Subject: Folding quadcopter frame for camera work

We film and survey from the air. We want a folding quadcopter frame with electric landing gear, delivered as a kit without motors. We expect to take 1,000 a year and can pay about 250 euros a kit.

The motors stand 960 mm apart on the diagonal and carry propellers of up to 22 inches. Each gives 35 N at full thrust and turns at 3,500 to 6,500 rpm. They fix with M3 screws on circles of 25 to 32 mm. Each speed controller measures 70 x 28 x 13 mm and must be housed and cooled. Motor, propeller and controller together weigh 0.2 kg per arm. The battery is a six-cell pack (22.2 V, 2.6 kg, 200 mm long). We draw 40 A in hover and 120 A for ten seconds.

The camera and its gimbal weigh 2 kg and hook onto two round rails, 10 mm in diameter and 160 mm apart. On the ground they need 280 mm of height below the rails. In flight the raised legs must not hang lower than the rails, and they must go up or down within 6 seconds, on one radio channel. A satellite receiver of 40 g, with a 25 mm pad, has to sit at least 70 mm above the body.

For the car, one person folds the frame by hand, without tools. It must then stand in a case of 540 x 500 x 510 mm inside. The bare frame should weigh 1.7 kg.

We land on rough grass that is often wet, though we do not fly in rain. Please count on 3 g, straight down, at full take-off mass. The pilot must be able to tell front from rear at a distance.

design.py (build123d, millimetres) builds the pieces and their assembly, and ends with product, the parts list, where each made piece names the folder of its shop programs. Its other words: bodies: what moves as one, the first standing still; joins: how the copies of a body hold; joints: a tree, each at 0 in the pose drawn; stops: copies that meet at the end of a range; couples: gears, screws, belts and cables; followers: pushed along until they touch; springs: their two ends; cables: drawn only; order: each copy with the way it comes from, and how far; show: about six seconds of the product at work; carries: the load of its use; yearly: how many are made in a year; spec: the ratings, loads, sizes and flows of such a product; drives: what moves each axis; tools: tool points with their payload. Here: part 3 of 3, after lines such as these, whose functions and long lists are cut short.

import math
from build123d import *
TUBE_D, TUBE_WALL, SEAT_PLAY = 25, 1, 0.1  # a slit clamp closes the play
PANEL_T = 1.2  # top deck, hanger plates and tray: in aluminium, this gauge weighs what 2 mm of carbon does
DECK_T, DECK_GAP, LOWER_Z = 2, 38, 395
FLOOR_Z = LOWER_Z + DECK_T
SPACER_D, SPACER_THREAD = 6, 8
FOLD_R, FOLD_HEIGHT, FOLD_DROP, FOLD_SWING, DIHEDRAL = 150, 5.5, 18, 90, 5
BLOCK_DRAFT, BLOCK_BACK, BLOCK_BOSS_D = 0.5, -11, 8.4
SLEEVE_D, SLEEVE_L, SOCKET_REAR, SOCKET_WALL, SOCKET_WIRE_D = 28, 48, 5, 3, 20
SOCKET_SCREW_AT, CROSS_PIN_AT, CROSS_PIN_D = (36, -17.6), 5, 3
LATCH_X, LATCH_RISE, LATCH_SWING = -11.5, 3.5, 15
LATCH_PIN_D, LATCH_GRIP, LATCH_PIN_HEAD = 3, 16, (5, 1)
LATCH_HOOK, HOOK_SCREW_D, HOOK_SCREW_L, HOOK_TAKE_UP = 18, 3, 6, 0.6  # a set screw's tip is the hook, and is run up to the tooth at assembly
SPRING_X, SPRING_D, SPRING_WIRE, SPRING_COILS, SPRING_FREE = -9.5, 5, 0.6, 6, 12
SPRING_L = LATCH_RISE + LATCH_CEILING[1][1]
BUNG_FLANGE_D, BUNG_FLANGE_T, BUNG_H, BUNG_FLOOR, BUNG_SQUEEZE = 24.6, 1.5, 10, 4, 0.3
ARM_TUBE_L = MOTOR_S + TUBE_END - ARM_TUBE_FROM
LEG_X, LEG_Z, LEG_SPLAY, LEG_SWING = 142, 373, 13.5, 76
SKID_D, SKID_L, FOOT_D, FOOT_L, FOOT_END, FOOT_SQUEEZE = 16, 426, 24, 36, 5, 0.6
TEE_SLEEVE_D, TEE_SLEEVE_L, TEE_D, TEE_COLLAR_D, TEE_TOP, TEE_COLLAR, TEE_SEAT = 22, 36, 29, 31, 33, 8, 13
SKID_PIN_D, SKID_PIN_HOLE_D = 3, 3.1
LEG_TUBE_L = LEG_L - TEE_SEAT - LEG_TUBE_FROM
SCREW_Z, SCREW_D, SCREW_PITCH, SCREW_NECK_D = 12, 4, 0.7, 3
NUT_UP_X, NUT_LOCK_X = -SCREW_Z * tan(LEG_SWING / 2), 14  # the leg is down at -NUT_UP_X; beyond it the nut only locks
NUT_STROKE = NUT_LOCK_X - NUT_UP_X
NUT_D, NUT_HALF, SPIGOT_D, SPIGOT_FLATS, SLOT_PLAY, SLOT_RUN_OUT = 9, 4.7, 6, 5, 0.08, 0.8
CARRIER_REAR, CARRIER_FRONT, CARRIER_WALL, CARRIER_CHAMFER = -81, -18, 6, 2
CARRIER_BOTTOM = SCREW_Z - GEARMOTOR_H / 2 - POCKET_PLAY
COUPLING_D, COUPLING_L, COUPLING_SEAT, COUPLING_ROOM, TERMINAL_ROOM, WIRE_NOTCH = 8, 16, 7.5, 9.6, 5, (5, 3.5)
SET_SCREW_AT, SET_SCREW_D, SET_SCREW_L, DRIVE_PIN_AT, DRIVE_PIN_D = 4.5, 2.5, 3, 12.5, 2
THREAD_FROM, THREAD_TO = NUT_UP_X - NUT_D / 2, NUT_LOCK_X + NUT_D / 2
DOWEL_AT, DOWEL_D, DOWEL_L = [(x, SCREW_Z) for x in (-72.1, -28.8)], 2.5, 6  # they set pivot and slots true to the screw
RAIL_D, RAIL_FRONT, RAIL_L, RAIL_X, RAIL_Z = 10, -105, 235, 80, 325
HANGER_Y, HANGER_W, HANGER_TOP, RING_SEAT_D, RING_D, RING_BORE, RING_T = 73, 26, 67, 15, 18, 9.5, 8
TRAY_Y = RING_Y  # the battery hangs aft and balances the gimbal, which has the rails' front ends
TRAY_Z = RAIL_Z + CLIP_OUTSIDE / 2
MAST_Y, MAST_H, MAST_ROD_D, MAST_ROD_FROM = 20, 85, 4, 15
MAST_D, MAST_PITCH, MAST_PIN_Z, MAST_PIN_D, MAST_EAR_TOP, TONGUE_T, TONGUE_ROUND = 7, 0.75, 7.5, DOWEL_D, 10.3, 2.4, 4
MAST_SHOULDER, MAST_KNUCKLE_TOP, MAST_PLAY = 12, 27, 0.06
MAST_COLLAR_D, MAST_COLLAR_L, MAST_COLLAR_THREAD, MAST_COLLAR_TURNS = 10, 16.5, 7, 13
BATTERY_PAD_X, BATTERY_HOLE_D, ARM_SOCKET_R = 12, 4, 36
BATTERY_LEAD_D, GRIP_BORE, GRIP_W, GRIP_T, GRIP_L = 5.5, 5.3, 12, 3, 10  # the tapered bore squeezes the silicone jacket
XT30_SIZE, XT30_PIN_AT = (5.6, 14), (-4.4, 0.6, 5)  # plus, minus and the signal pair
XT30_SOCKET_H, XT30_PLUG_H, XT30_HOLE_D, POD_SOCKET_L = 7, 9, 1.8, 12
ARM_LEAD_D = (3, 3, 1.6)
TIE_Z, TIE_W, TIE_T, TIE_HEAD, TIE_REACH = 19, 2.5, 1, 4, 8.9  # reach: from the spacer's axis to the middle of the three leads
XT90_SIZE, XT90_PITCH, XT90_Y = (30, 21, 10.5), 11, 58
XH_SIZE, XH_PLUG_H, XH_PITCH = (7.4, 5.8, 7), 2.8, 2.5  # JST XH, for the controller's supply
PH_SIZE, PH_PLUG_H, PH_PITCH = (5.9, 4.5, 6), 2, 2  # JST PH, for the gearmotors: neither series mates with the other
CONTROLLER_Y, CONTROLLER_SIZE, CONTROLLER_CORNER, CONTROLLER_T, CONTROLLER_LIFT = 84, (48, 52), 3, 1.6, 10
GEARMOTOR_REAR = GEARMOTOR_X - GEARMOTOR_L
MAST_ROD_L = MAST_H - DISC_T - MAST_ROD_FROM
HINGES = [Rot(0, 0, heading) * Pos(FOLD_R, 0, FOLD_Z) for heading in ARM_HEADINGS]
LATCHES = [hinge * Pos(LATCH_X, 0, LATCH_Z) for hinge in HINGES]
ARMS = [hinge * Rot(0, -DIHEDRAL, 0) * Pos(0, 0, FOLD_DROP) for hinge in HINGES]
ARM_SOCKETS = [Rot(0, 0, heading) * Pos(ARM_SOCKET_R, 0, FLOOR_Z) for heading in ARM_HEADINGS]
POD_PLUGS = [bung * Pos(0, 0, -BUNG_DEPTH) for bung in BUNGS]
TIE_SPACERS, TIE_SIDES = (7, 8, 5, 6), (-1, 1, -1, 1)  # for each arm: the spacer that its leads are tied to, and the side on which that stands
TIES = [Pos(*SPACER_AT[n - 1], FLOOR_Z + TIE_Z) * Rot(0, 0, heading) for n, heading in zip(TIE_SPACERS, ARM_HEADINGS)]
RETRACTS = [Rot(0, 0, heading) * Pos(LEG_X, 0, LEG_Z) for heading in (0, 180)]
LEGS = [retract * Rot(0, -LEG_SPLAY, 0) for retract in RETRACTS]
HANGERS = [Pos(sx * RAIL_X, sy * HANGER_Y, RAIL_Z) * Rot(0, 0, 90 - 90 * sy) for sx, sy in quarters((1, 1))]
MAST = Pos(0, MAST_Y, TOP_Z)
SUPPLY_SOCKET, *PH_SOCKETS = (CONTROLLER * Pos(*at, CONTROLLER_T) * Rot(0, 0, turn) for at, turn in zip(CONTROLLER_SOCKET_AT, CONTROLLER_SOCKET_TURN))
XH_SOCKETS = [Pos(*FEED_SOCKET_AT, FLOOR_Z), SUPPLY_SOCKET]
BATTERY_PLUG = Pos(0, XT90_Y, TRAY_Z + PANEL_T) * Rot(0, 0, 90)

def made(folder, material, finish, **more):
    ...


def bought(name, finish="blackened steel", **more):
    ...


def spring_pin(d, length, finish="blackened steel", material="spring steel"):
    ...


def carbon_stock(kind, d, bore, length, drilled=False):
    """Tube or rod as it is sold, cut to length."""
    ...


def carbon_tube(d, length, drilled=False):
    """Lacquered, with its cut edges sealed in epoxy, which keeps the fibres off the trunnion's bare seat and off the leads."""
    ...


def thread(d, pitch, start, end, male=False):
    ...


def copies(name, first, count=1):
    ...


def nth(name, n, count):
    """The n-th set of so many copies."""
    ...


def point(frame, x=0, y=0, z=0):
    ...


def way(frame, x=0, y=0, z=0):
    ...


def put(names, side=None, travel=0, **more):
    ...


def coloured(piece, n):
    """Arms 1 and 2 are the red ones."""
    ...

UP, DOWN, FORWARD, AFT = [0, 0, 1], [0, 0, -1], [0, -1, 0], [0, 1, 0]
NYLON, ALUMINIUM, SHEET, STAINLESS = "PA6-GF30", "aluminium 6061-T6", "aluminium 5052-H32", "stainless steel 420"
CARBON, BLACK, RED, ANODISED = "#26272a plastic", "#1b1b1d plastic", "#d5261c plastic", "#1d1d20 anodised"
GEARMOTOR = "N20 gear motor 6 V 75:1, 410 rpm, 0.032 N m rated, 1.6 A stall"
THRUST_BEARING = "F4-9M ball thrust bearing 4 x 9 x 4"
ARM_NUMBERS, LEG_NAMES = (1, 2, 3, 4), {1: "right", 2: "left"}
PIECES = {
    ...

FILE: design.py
    "Root socket": made("root_socket", NYLON, BLACK),
    "Latch": made("latch", NYLON, RED),
    "Latch spring": made("latch_spring", "stainless steel 304", "stainless steel"),
    "Fold pin": made("fold_pin", STAINLESS, "stainless steel"),
    "Red band": made("band", "PVC", "#e8331c plastic"),
    "Yellow band": made("band", "PVC", "#ebe32a plastic"),
    "Red pod": made("pod", NYLON, RED),
    "Black pod": made("pod", NYLON, BLACK),
    "Red pod cap": made("pod_cap", NYLON, RED),
    "Black pod cap": made("pod_cap", NYLON, BLACK),
    "Red pod nose": made("pod_nose", NYLON, RED),
    "Black pod nose": made("pod_nose", NYLON, BLACK),
    "Motor plate": made("motor_plate", ALUMINIUM, ANODISED),
    "Tube bung": made("bung", "rubber EPDM", "black rubber"),
    "Retract carrier": made("carrier", ALUMINIUM, ANODISED),
    "Side plate A": made("side_plate_a", SHEET, ANODISED),
    "Side plate B": made("side_plate_b", SHEET, ANODISED),
    "Coupling": made("coupling", "brass C360", "brass"),
    "Lead screw": made("lead_screw", STAINLESS, "stainless steel", threads=[thread(SCREW_D, SCREW_PITCH, (0, 0, THREAD_FROM), (0, 0, THREAD_TO), True)]),

    "Drive nut": made("drive_nut", "brass C360", "brass", threads=[thread(SCREW_D, SCREW_PITCH, (-NUT_D / 2, 0, 0), (NUT_D / 2, 0, 0))]),
    "Leg pin": made("leg_pin", STAINLESS, "stainless steel"),
    "Trunnion": made("trunnion", "aluminium A380", "#1d1d20 paint"),
    "T-joint": made("tee", NYLON, BLACK),
    "Red skid cap": made("skid_cap", "rubber EPDM", "#c8281e rubber"),
    "Black skid cap": made("skid_cap", "rubber EPDM", "black rubber"),
    "Hanger bracket": made("hanger_bracket", SHEET, ANODISED),
    "Hanger plate": made("hanger_plate", ALUMINIUM, ANODISED),
    "Battery tray": made("tray", ALUMINIUM, ANODISED),
    "Tray clip": made("tray_clip", "PA6", BLACK),
    "Rail collar": made("tray_clip", "PA6", BLACK),
    "Mast base": made("mast_base", ALUMINIUM, ANODISED),
    "Mast knuckle": made("mast_knuckle", ALUMINIUM, ANODISED, threads=[thread(MAST_D, MAST_PITCH, (0, 0, MAST_SHOULDER), (0, 0, MAST_KNUCKLE_TOP), True)]),
    "Mast collar": made("mast_collar", ALUMINIUM, ANODISED, threads=[thread(MAST_D, MAST_PITCH, (0, 0, MAST_COLLAR_L - MAST_COLLAR_THREAD), (0, 0, MAST_COLLAR_L))]),
    "Mast disc": made("mast_disc", ALUMINIUM, ANODISED),
    "Retract controller": made("controller", "FR4", "#17181a plastic"),
    "Arm tube": carbon_tube(TUBE_D, ARM_TUBE_L, drilled=True),
    "Leg tube": carbon_tube(TUBE_D, LEG_TUBE_L),
    "Skid tube": carbon_tube(SKID_D, SKID_L, drilled=True),
    "Rail": carbon_tube(RAIL_D, RAIL_L),
    "Mast rod": carbon_stock("pultruded carbon fibre rod", MAST_ROD_D, 0, MAST_ROD_L),
    "Gearmotor": bought(GEARMOTOR, "zinc steel", material="steel", grams=9),
    "Gearmotor shaft": bought(GEARMOTOR, "steel", material="steel", grams=0.7),
    "Bush": bought("flanged bronze bush 4 x 6 x 6", "bronze", material="phosphor bronze", grams=1.2),
    "Deck spacer": bought(f"round standoff M3 x {DECK_GAP}, female at both ends", ANODISED, material=ALUMINIUM, grams=2.5,
                          threads=[thread(3, 0.5, (0, 0, end), (0, 0, abs(end - SPACER_THREAD))) for end in (0, DECK_GAP)]),
    "Fold bumper": bought("push-in rubber bumper 12 x 6 for a 4 hole, 80 Shore A", "black rubber", material="rubber", grams=0.8),
    "Nut buffer": bought("rubber washer 3 x 7 x 2, 80 Shore A", "black rubber", material="rubber", grams=0.1),
    "Latch pin": bought(f"grooved clevis pin {LATCH_PIN_D} x {LATCH_GRIP}", "stainless steel", material="stainless steel 303", grams=1.1),
    "Cable tie": bought("nylon cable tie 2.5 x 100", BLACK, material="PA6", grams=0.2, flexible=True),
    "Rail ring": bought(f"rubber grommet {RING_BORE} x {RING_SEAT_D} x {PANEL_T}", "black rubber", material="rubber", grams=1.5),
    "Battery strap": bought("hook-and-loop battery strap 20 x 350", "black fabric", material="fabric", grams=5),
    "Board standoff": bought("hexagon standoff M3 x 10, female at both ends", ANODISED, material=ALUMINIUM, grams=0.5, threads=[thread(3, 0.5, (0, 0, 0), (0, 0, CONTROLLER_LIFT))]),
    "Arm socket": bought("XT30(2+2) board socket, 15 A, 30 A peak", BLACK, material="PA6", grams=1.6),
    "Arm plug": bought("XT30(2+2) cable plug, 15 A, 30 A peak", BLACK, material="PA6", grams=1.6),
    "Pod socket": bought("XT30(2+2) cable socket, 15 A, 30 A peak", BLACK, material="PA6", grams=1.6),
    "Lead socket": bought("JST XH 2-pin board socket, 3 A", BLACK, material="PA6", grams=0.3),
    "Lead plug": bought("JST XH 2-pin cable plug, 3 A", BLACK, material="PA6", grams=0.2),
    "Motor socket": bought("JST PH 2-pin board socket, 2 A", BLACK, material="PA6", grams=0.2),
    "Motor plug": bought("JST PH 2-pin cable plug, 2 A", BLACK, material="PA6", grams=0.1),
    "Battery plug": bought("XT90-S anti-spark battery plug, 90 A, 120 A peak", BLACK, material="PA6", grams=8),
    "Thrust bearing": bought(THRUST_BEARING, "steel", material="steel", grams=0.7),
    "Thrust race": bought(THRUST_BEARING, "steel", material="steel", grams=0.4),
    # screws that have no lock nut are set in thread locker
    "Deck screw": bought("ISO7380 M3x8"),
    "Board screw": bought("ISO7380 M3x6"),
    "Hinge screw": bought("ISO7380 M3x8"),
    "Hinge insert": bought("INSERT M3x6", "brass"),
    "Pinch screw": bought("ISO4762 M3x16"),
    "Plate screw": bought("ISO4762 M2.5x6"),
    "Nose screw": bought("ISO7380 M2.5x6"),
    "Side screw": bought("ISO7380 M2.5x8"),
    "Hanger bolt": bought("ISO7380 M3x10", "stainless steel"),
    "Set screw": bought(f"ISO4026 M{SET_SCREW_D}x{SET_SCREW_L}"),
    "Hook screw": bought(f"ISO4026 M{HOOK_SCREW_D}x{HOOK_SCREW_L}"),
    "Mast nut": bought("ISO7040 M5", "zinc steel"),
    "Pin clip": bought("DIN6799 3.2"),
    # these two pass through carbon, on which plain steel rusts in the wet
    "Cross pin": spring_pin(CROSS_PIN_D, SLEEVE_D, "stainless steel", "stainless spring steel 301"),
    "Skid pin": spring_pin(SKID_PIN_D, TEE_SLEEVE_D, "stainless steel", "stainless spring steel 301"),
    "Drive pin": spring_pin(DRIVE_PIN_D, COUPLING_D),
    **{name: bought(f"ISO2338 {DOWEL_D}x{DOWEL_L}", "steel") for name in ("Mast pin", "Side dowel")},
    **{name: bought("DIN6799 2.3") for name in ("Latch clip", "Buffer clip")},
    **{name: bought("ISO7380 M3x10") for name in ("Retract bolt", "Lobe screw", "Bracket bolt")},
    **{name: bought("ISO7380 M3x16") for name in ("Tray bolt", "Collar bolt", "Cover screw")},
    **{name: bought("ISO4762 M2.5x12") for name in ("Clamp screw", "Neck screw")},
    **{f"{name} nut": bought("ISO10511 M3") for name in ("Pinch", "Retract", "Bracket", "Hanger", "Tray", "Collar", "Cover")},
    **{f"{name} insert": bought("INSERT M2.5x4", "brass") for name in ("Pod", "Neck", "Cap", "Nose")},
}

bodies = {"frame": []}
joints, joins, stops, followers, couples, springs, drives, cables = [], [], [], [], [], [], [], []
arm_groups, retract_groups, leg_groups = [], [], []

for n, hinge, latch_at, arm in zip(ARM_NUMBERS, HINGES, LATCHES, ARMS):
    root, carbon, bushes = f"Root socket-{n}", f"Arm tube-{n}", nth("Bush", n, 2)
    sleeve, shell, lid, tip = (coloured(piece, n) for piece in ("band", "pod", "pod cap", "pod nose"))
    bodies[f"arm {n}"] = [
        root, carbon, *bushes, sleeve, shell, lid, tip, *(f"{name}-{n}" for name in ("Cross pin", "Pinch screw", "Pinch nut", "Motor plate", "Nose insert", "Nose screw", "Tube bung", "Pod socket")),
        *(copy for name in ("Pod insert", "Plate screw") for copy in nth(name, n, 4)),
        *(copy for name in ("Neck insert", "Cap insert", "Neck screw", "Clamp screw") for copy in nth(name, n, 2))]
    bodies[f"latch {n}"] = [f"Latch-{n}", f"Hook screw-{n}"]
    joints += [
        {"name": f"latch {n}", "type": "hinge", "on": "frame", "moves": f"latch {n}", "at": point(latch_at), "axis": way(hinge, y=-1), "range": [0, LATCH_SWING]},
        {"name": f"fold {n}", "type": "hinge", "on": "frame", "moves": f"arm {n}", "at": point(hinge), "axis": way(hinge, y=1), "range": [0, FOLD_SWING],
         "after": {f"latch {n}": LATCH_SWING}, "holds_by": [f"Hook screw-{n}", root]}]
    stops += [
        {"joint": f"latch {n}", "at": 0, "between": [f"Latch-{n}", "Top deck-1"]},
        {"joint": f"latch {n}", "at": LATCH_SWING, "between": [f"Latch-{n}", "Top deck-1"]},
        {"joint": f"fold {n}", "at": 0, "between": [root, f"Hinge block-{n}"]},
        {"joint": f"fold {n}", "at": FOLD_SWING, "between": [root, f"Fold bumper-{n}"]}]
    springs.append({"copy": f"Latch spring-{n}", "from": ["frame", point(latch_at, SPRING_X, 0, -LATCH_RISE)], "to": [f"latch {n}", point(latch_at, SPRING_X, 0, SPRING_L - LATCH_RISE)]})
    joins += [
        *([copy, root, "press"] for copy in (*bushes, f"Cross pin-{n}")), [f"Fold bumper-{n}", f"Hinge block-{n}", "snap"],
        [f"Tube bung-{n}", carbon, "press"], [f"Pod socket-{n}", f"Tube bung-{n}", "glue"], [f"Cable tie-{n}", f"Deck spacer-{TIE_SPACERS[n - 1]}", "tie"],
        *([copy, carbon, "clamp"] for copy in (root, shell, lid)),
        [sleeve, carbon, "glue"],  # an adhesive-lined sleeve that is slid on loose and shrunk with heat
        # the knurled inserts are melted in
        *([copy, shell, "press"] for copy in nth("Pod insert", n, 4) + nth("Neck insert", n, 2)), *([copy, lid, "press"] for copy in nth("Cap insert", n, 2)), [f"Nose insert-{n}", tip, "press"],
        *([copy, f"Hinge block-{n}", "press"] for copy in nth("Hinge insert", n, 2) + nth("Hinge insert", 4 + n, 2)),
        [f"Arm socket-{n}", "Power deck-1", "solder"],
        [f"Arm plug-{n}", f"Arm socket-{n}", "press"]]  # held by its sprung contacts, and pulled out by hand
    out, left, right, over, under = way(arm, x=1), way(arm, y=1), way(arm, y=-1), way(arm, z=1), way(arm, z=-1)
    arm_groups += [
        {"group": f"block {n}", "steps": [
            put(f"Hinge block-{n}"), put(nth("Hinge insert", n, 2), DOWN, 40), put(nth("Hinge insert", 4 + n, 2), UP, 10), put(f"Fold bumper-{n}", way(hinge, x=1), 20)]},
        {"group": f"latch {n}", "steps": [put(f"Latch-{n}"), put(f"Hook screw-{n}", way(hinge, x=1), 12)]},
        {"group": f"bung {n}", "steps": [put(f"Tube bung-{n}"), put(f"Pod socket-{n}", out, 25)]},
        {"group": f"nose {n}", "steps": [put(tip), put(f"Nose insert-{n}", under, 10)]},
        {"group": f"cap {n}", "steps": [put(lid), put(nth("Cap insert", n, 2), under, 10)]},
        {"group": f"pod {n}", "steps": [
            put(shell), put(nth("Pod insert", n, 4) + nth("Neck insert", n, 2), over, 12), put(f"@nose {n}", over, 20), put(f"Nose screw-{n}", under, 20)]},
        {"group": f"arm {n}", "steps": [
            put(root), put(bushes[0], left, 15), put(bushes[1], right, 15), put(carbon, out, 60), put(f"Cross pin-{n}", left, 35),
            put(f"Pinch screw-{n}", left, 25), put(f"Pinch nut-{n}", right, 15), put(sleeve, out, 110), put(f"@bung {n}", out, 30),
            put(f"@pod {n}", under, 35), put(f"Motor plate-{n}", over, 15), put(nth("Plate screw", n, 4), over, 15),
            put(f"@cap {n}", over, 25), put(nth("Neck screw", n, 2), over, 25), put(nth("Clamp screw", n, 2), under, 25)]}]

for n, retract, leg in zip(LEG_NAMES, RETRACTS, LEGS):
    side = LEG_NAMES[n]
    fork, carbon, foot_tee, runner = f"Trunnion-{n}", f"Leg tube-{n}", f"T-joint-{n}", f"Skid tube-{n}"
    bushes, screw_bush, caps = nth("Bush", 4 + n, 2), f"Bush-{12 + n}", [f"Red skid cap-{n}", f"Black skid cap-{n}"]
    tee_screws, tee_nuts = nth("Pinch screw", 3 + n, 2), nth("Pinch nut", 3 + n, 2)
    (inner_buffer, outer_buffer), dowels = nth("Nut buffer", n, 2), nth("Side dowel", n, 4)
    bodies[f"{side} leg"] = [fork, carbon, foot_tee, runner, *bushes, *caps, f"Skid pin-{n}", f"Pinch screw-{4 + n}", f"Pinch nut-{4 + n}", *tee_screws, *tee_nuts]
    bodies[f"{side} nut"] = [f"Drive nut-{n}"]
    bodies[f"{side} screw"] = [f"{name}-{n}" for name in ("Lead screw", "Coupling", "Gearmotor shaft", "Thrust bearing", "Set screw", "Drive pin", "Buffer clip")] + [inner_buffer, outer_buffer]
    out, inward, left, right = way(retract, x=1), way(retract, x=-1), way(retract, y=1), way(retract, y=-1)
    joints += [
        {"name": f"{side} leg", "type": "hinge", "on": "frame", "moves": f"{side} leg", "at": point(retract), "axis": right, "range": [0, LEG_SWING], "lifted": True},
        {"name": f"{side} nut", "type": "slide", "on": "frame", "moves": f"{side} nut", "at": point(retract, NUT_LOCK_X, 0, SCREW_Z), "axis": inward, "range": [0, NUT_STROKE], "lifted": True},
        {"name": f"{side} screw", "type": "hinge", "on": "frame", "moves": f"{side} screw", "at": point(retract, 0, 0, SCREW_Z), "axis": out}]
    followers.append({"joint": f"{side} leg", "between": [fork, f"Drive nut-{n}"], "pushed": True})
    couples.append({"follows": f"{side} screw", "drive": f"{side} nut", "ratio": 360 / SCREW_PITCH, "between": [f"Lead screw-{n}", f"Drive nut-{n}"]})
    stops += [
        {"joint": f"{side} leg", "at": 0, "between": [fork, f"Retract carrier-{n}"]},
        *({"joint": f"{side} nut", "at": end, "between": [f"Drive nut-{n}", copy]} for end, copy in ((0, outer_buffer), (NUT_STROKE, inner_buffer)))]
    # The greased M4 screw locks itself. Rated is at the controller's 0.45 A cut-off, peak at its 0.9 A limit; a stroke takes under 6 s.
    drives.append({"joint": f"{side} nut", "by": [f"Gearmotor-{n}", f"Gearmotor shaft-{n}"], "rated": 83, "peak": 180, "speed": 4.4})
    joins += [
        *([copy, fork, "press"] for copy in bushes), *([copy, f"Retract carrier-{n}", "press"] for copy in (screw_bush, *dowels)),
        *([f"Drive pin-{n}", f"{name}-{n}", "press"] for name in ("Coupling", "Lead screw")),
        [fork, carbon, "clamp"], [foot_tee, carbon, "clamp"], [foot_tee, runner, "clamp"], [f"Skid pin-{n}", foot_tee, "press"], *([copy, runner, "press"] for copy in caps)]
    side_screws = nth("Side screw", n, 6)
    retract_groups += [
        {"group": f"{side} motor", "steps": [put([f"Gearmotor-{n}", f"Gearmotor shaft-{n}"]), put(f"Coupling-{n}", out, 20), put(f"Set screw-{n}", DOWN, 10)]},
        {"group": f"{side} trunnion", "steps": [put(fork), put(bushes[0], left, 15), put(bushes[1], right, 15)]},
        {"group": f"{side} retract", "steps": [
            put(f"Retract carrier-{n}"), put(screw_bush, out, 15), put(f"@{side} motor", DOWN, 20), put([f"Thrust bearing-{n}", f"Thrust race-{n}"], DOWN, 20),
            put(f"Lead screw-{n}", out, 25), put(f"Drive pin-{n}", DOWN, 15),
            put(inner_buffer, out, 45), put(f"Drive nut-{n}", out, 15), put(outer_buffer, out, 10), put(f"Buffer clip-{n}", UP, 10),
            put(f"@{side} trunnion", DOWN, 30), put(dowels[::2], left, 10), put(dowels[1::2], right, 10),
            put(f"Side plate A-{n}", left, 20), put(side_screws[::2], left, 15), put(f"Side plate B-{n}", right, 20), put(side_screws[1::2], right, 15),
            put(f"Leg pin-{n}", left, 35), put(nth("Pin clip", 4 + n, 2), inward, 10)]}]
    leg_groups.append({"group": f"{side} leg", "steps": [
        put(foot_tee), put(runner, [0, 1, 0], 240), put(f"Skid pin-{n}", way(leg, x=1), 30),
        put(carbon, way(leg, z=1), 30), put(tee_screws, way(leg, x=1), 25), put(tee_nuts, way(leg, x=-1), 15),
        put(caps[0], [0, -1, 0], 40), put(caps[1], [0, 1, 0], 40)]})

COLLAR_TURN = 360 * MAST_COLLAR_TURNS
CONTROLLER_SOCKETS = ["Lead socket-2", *copies("Motor socket", 1, 2)]
bodies["mast"] = ["Mast knuckle-1", "Mast rod-1", "Mast disc-1"]
bodies["collar"] = ["Mast collar-1"]
joints += [
    {"name": "mast", "type": "hinge", "on": "frame", "moves": "mast", "at": point(MAST, z=MAST_PIN_Z), "axis": [-1, 0, 0], "range": [0, 90], "after": {"collar": COLLAR_TURN}, "holds_by": ["Mast collar-1", "Mast base-1"]},
    {"name": "collar", "type": "screw", "on": "mast", "moves": "collar", "at": point(MAST, z=MAST_SHOULDER), "axis": UP, "pitch": MAST_PITCH, "range": [0, 360 * 21], "comes_out": True}]
stops += [
    {"joint": "mast", "at": 0, "between": ["Mast knuckle-1", "Mast base-1"]},
    {"joint": "mast", "at": 90, "between": ["Mast collar-1", "Mast base-1"]},
    {"joint": "collar", "at": 0, "between": ["Mast collar-1", "Mast base-1"]}]
joins += [
    ["Mast pin-1", "Mast base-1", "press"], ["Mast rod-1", "Mast knuckle-1", "glue"], ["Mast disc-1", "Mast rod-1", "glue"],
    ["Lead socket-1", "Power deck-1", "solder"], *([copy, "Retract controller-1", "solder"] for copy in CONTROLLER_SOCKETS),
    *([f"{name} plug-{n}", f"{name} socket-{n}", "press"] for name in ("Lead", "Motor") for n in (1, 2)),  # held by a friction lock, and pulled out by hand
    *([f"{name}-{n}", f"Rail-{rail_number}", how] for name, how in (("Rail ring", "press"), ("Tray clip", "clamp"), ("Rail collar", "clamp")) for n, rail_number in zip((1, 2, 3, 4), (1, 2, 2, 1))),
    *([f"Battery strap-{n}", "Battery tray-1", "tie"] for n in (1, 2)),  # threaded through the slots and closed on itself
    ["Battery plug-1", "Battery tray-1", "rests"]]  # until a battery is fitted

# Supply. Pulling the battery plug is the only stop; the kit has no sensors, brakes or fans.
#   VBAT 22.2 V (25.2 full), 40 A in hover, 120 A for 10 s: battery plug -> 10 AWG pair -> power deck J1
#     -> J2 to J5 -> a 16 AWG pair and a signal pair in each arm -> the socket in its pod, 10 A each (30 peak), for the buyer's speed controller;
#        unfused, as is usual on such aircraft: a blown fuse would drop it
#     -> fuse F1 (2 A) -> J6 -> 24 AWG pair with XH plugs -> retract controller J1
#     -> fuse F3 (3 A) -> XT30 socket J9, for the gimbal
#   5 V, 2 A: fuse F2 (1 A) -> the power deck's R-78B5.0 converter -> header J8, a pair of pins each for flight controller, receiver and GPS
#   6 V, 1.8 A peak: the controller's TPS5430 -> bridge Q11 to Q14 -> J3 -> left gearmotor; bridge Q21 to Q24 -> J2 -> right gearmotor;
#     each on a 24 AWG pair with a PH plug, 0.9 A at most
#   3.3 V, 10 mA: the controller's MCP1703 -> ATtiny84, which reads the receiver's pulse on J4 (its middle pin is open: the receiver has its own 5 V).
#     It ends a stroke when the nut squeezes a buffer and the current reaches 0.45 A, and allows 0.9 A for the start, so the nut always comes free
#   Rotor signals: flight controller -> power deck J7 -> J2 to J5
ORIGIN = Location()


def lead(d, finish, *stations):
    """Each station: body, frame, point, direction."""
    return {"d": d, "finish": finish, "through": [[body, point(frame, *at), way(frame, *heading)] for body, frame, at, heading in stations]}


PLUG_TOP = XT30_SOCKET_H + XT30_PLUG_H
SLACK = [(14, 8, 4), (35, 20, 31)]  # from the tie: outward, toward the arm's middle, and above the deck; this wave gives the 21 mm that a folding arm draws
for n, socket_at, tie_at, side, hinge, arm, pod_plug in zip(ARM_NUMBERS, ARM_SOCKETS, TIES, TIE_SIDES, HINGES, ARMS, POD_PLUGS):
    for y, d in zip(XT30_PIN_AT, ARM_LEAD_D):
        tied = y - side * TIE_REACH
        cables.append(lead(
            d, "black rubber",
            ("frame", socket_at, (0, y, PLUG_TOP), (0, 0, 1)), ("frame", socket_at, (18, y + side * 11, 33), (1, 0.6 * side, 0)),
            ("frame", tie_at, (0, tied, 0), (0, 0, -1)), *(("frame", tie_at, (x, tied - side * over, z - TIE_Z), (1, -0.4 * side, 0)) for x, over, z in SLACK),
            ("frame", hinge, (BLOCK_BACK, y, 14), (1, 0, 0)),
            (f"arm {n}", arm, (-SOCKET_REAR, y, -4.5), (1, 0, 0)), (f"arm {n}", arm, (SLEEVE_L, y, -4.5), (1, 0, 0)),
            (f"arm {n}", pod_plug, (0, y, -BUNG_FLOOR - 2), (0, 0, 1)), (f"arm {n}", pod_plug, (0, y, 0), (0, 0, 1))))

XH_TOP, PH_TOP = XH_SIZE[2] + XH_PLUG_H, PH_SIZE[2] + PH_PLUG_H
for pin, colour in ((-1, "red rubber"), (1, "black rubber")):
    x = pin * XH_PITCH / 2
    cables.append(lead(1.3, colour, ("frame", XH_SOCKETS[0], (x, 0, XH_TOP), (0, 0, 1)), ("frame", XH_SOCKETS[0], (x + 2, 8, XH_TOP + CONTROLLER_LIFT + 10), (0.2, 1, 0)), ("frame", XH_SOCKETS[1], (x, 0, XH_TOP), (0, 0, -1))))
    for sx, socket_at, retract in zip((1, -1), PH_SOCKETS, RETRACTS):
        cables.append(lead(
            1.3, "black rubber",
            ("frame", socket_at, (pin * PH_PITCH / 2, 0, PH_TOP), (0, 0, 1)), ("frame", socket_at, (x, -9, PH_TOP + 9), (0, -1, 0)),
            ("frame", ORIGIN, (sx * 48 + x, 62, FLOOR_Z + 18), (0, -1, -0.2)), ("frame", ORIGIN, (sx * 50 + x, 28, FLOOR_Z + 11), (0, -1, -0.2)),
            ("frame", ORIGIN, (sx * 50 + x, 13, LOWER_Z), (0, -0.2, -1)),
            ("frame", retract, (CARRIER_REAR - 1, x, CARRIER_BOTTOM + WIRE_NOTCH[1] / 2), (1, 0, 0)), ("frame", retract, (GEARMOTOR_REAR - TERMINAL_ROOM, x, CARRIER_BOTTOM + WIRE_NOTCH[1] / 2), (1, 0, 0.1)),
            ("frame", retract, (GEARMOTOR_REAR - 1.5, pin * 3, SCREW_Z - 0.7), (1, 0.3 * pin, 0.6))))
    cables.append(lead(
        BATTERY_LEAD_D, colour,
        ("frame", ORIGIN, (pin * BATTERY_PAD_X, 0, LOWER_Z), (0, 0, -1)), ("frame", ORIGIN, (pin * BATTERY_PAD_X, 0, LOWER_Z - GRIP_L), (0, 0, -1)),
        ("frame", BATTERY_PLUG, (0, -pin * XT90_PITCH / 2, XT90_SIZE[2] / 2), (1, 0, 0))))

order = [
    {"group": "controller", "steps": [put("Retract controller-1"), put(CONTROLLER_SOCKETS, UP, 10), put(copies("Board standoff", 1, 4), DOWN, 10), put(copies("Board screw", 1, 4), UP, 15)]},
    *retract_groups, *arm_groups, *leg_groups,
    {"group": "top deck", "steps": [
        put("Top deck-1"), put("Mast base-1", UP, 20), put("Mast nut-1", DOWN, 15), put("Mast knuckle-1", UP, 15), put("Mast pin-1", [1, 0, 0], 12),
        put("Mast collar-1", UP, 30), put("Mast rod-1", UP, 20), put("Mast disc-1", UP, 15)]},
    *({"group": f"hanger {n}", "steps": [put(f"Hanger plate-{n}"), put(f"Rail ring-{n}", way(hanger_at, y=1), 15)]} for n, hanger_at in enumerate(HANGERS, 1)),
    *({"group": f"rail {n}", "steps": [
        put(f"Rail-{n}"), put(f"@hanger {front}", FORWARD, 45), put(f"Tray clip-{front}", AFT, 110), put(f"Rail collar-{front}", AFT, 80),
        put(f"@hanger {rear}", AFT, 70), put(f"Rail collar-{rear}", AFT, 60), put(f"Tray clip-{rear}", AFT, 30),
        put([f"Collar bolt-{k}" for k in (front, rear)], UP, 20), put([f"Collar nut-{k}" for k in (front, rear)], DOWN, 15)]} for n, front, rear in ((1, 4, 1), (2, 3, 2))),
    {"group": "rails", "steps": [
        put("Battery tray-1"), put(copies("Battery strap", 1, 2), in_place="threaded"), put("@rail 1", DOWN, 70), put("@rail 2", DOWN, 70),
        put(copies("Tray bolt", 1, 4), UP, 20), put(copies("Tray nut", 1, 4), DOWN, 15)]},
    put("Power deck-1"), put([*copies("Arm socket", 1, 4), "Lead socket-1"], UP, 10),
    put("Cord grip-1", DOWN, 15), put("Cover screw-1", DOWN, 20), put("Cover nut-1", UP, 15), put("Power cover-1", UP, 20), put("Cover knob-1", UP, 15),
    put("@controller", UP, 15), put(copies("Board screw", 5, 4), DOWN, 15),  # with these four out, it slides out to the rear between the decks
    put(copies("Deck spacer", 1, 16), UP, 10), put(copies("Deck screw", 1, 16), DOWN, 15),
    put("@right retract", DOWN, 20), put("@left retract", DOWN, 20), put(copies("Retract bolt", 1, 8), UP, 15), put(copies("Retract nut", 1, 8), DOWN, 25),
    put(copies("Deck spacer", 17, 4), UP, 10), put(copies("Lobe screw", 1, 4), DOWN, 25),
    put(copies("Hanger bracket", 1, 4), DOWN, 15), put(copies("Bracket bolt", 1, 8), UP, 15), put(copies("Bracket nut", 1, 8), DOWN, 60),
    put(copies("Lead plug", 1, 2) + copies("Motor plug", 1, 2), UP, 15), *(put(f"@block {n}", UP, 35) for n in ARM_NUMBERS), put(copies("Hinge screw", 1, 8), DOWN, 15),
    *(step for n, hinge in zip(ARM_NUMBERS, HINGES) for step in (put(f"@arm {n}", way(hinge, x=1), 30), put(f"Fold pin-{n}", way(hinge, y=1), 45), put(nth("Pin clip", n, 2), way(hinge, x=1), 15))),
    put(copies("Arm plug", 1, 4), UP, 15), put(copies("Cable tie", 1, 4), in_place="tied"),
    put("@top deck", UP, 30), put(copies("Deck screw", 17, 20), UP, 15), put(copies("Hinge screw", 9, 8), UP, 15),
    put(copies("Latch spring", 1, 4), UP, 15), *(put(f"@latch {n}", UP, 20) for n in ARM_NUMBERS),
    *(put(f"Latch pin-{n}", way(hinge, y=1), 25) for n, hinge in zip(ARM_NUMBERS, HINGES)), put(copies("Latch clip", 1, 4), UP, 10),  # with clips and pins drawn, the top deck comes off by its screws
    put("@rails", DOWN, 70),
    *(step for n, hanger_at in enumerate(HANGERS, 1) for step in (put(nth("Hanger bolt", n, 4), way(hanger_at, y=1), 15), put(nth("Hanger nut", n, 4), way(hanger_at, y=-1), 10))),
    put("Battery plug-1", path=[[0, 0, 10], [0, 110, 0]]),
    *(step for n, leg in zip(LEG_NAMES, LEGS) for step in (
        put(f"@{LEG_NAMES[n]} leg", way(leg, z=-1), 40), put(f"Pinch screw-{4 + n}", way(leg, y=1), 25), put(f"Pinch nut-{4 + n}", way(leg, y=-1), 15))),
]


def all_arms(joint, value):
    return {f"{joint} {n}": value for n in ARM_NUMBERS}


product = {
    "name": "Folding 960 mm quadcopter frame",
    "yearly": 1000,
    "pieces": PIECES, "bodies": bodies, "joins": joins, "joints": joints, "stops": stops, "followers": followers, "couples": couples, "springs": springs,
    "drives": drives, "cables": cables, "order": order,
    "tools": [{"on": "Battery tray-1", "at": [0, TRAY_Y, TRAY_Z], "payload_kg": 2.6}],  # a six-cell battery of 20 Ah
    "carries": [{"on": ["Battery tray-1"], "newtons": 26}, {"on": ["Rail-1", "Rail-2"], "newtons": 20}],  # battery; camera and gimbal
    "show": [
        {"move": {"right nut": NUT_STROKE, "left nut": NUT_STROKE}, "seconds": 1.4},
        {"move": {"right nut": 0, "left nut": 0}, "seconds": 1.2},
        {"move": {**all_arms("latch", LATCH_SWING), "collar": COLLAR_TURN}, "seconds": 0.5},
        {"move": {**all_arms("fold", FOLD_SWING), "mast": 90}, "seconds": 1.3},
        {"move": {**all_arms("fold", 0), "mast": 0}, "seconds": 1.3},
        {"move": {**all_arms("latch", 0), "collar": 0}, "seconds": 0.5}],
    "spec": {
        "grams": 1700, "volts": 22.2,
        "loads": [{"on": "Motor plate-1", "newtons": 35, "way": UP}]},  # a rotor's full thrust
}
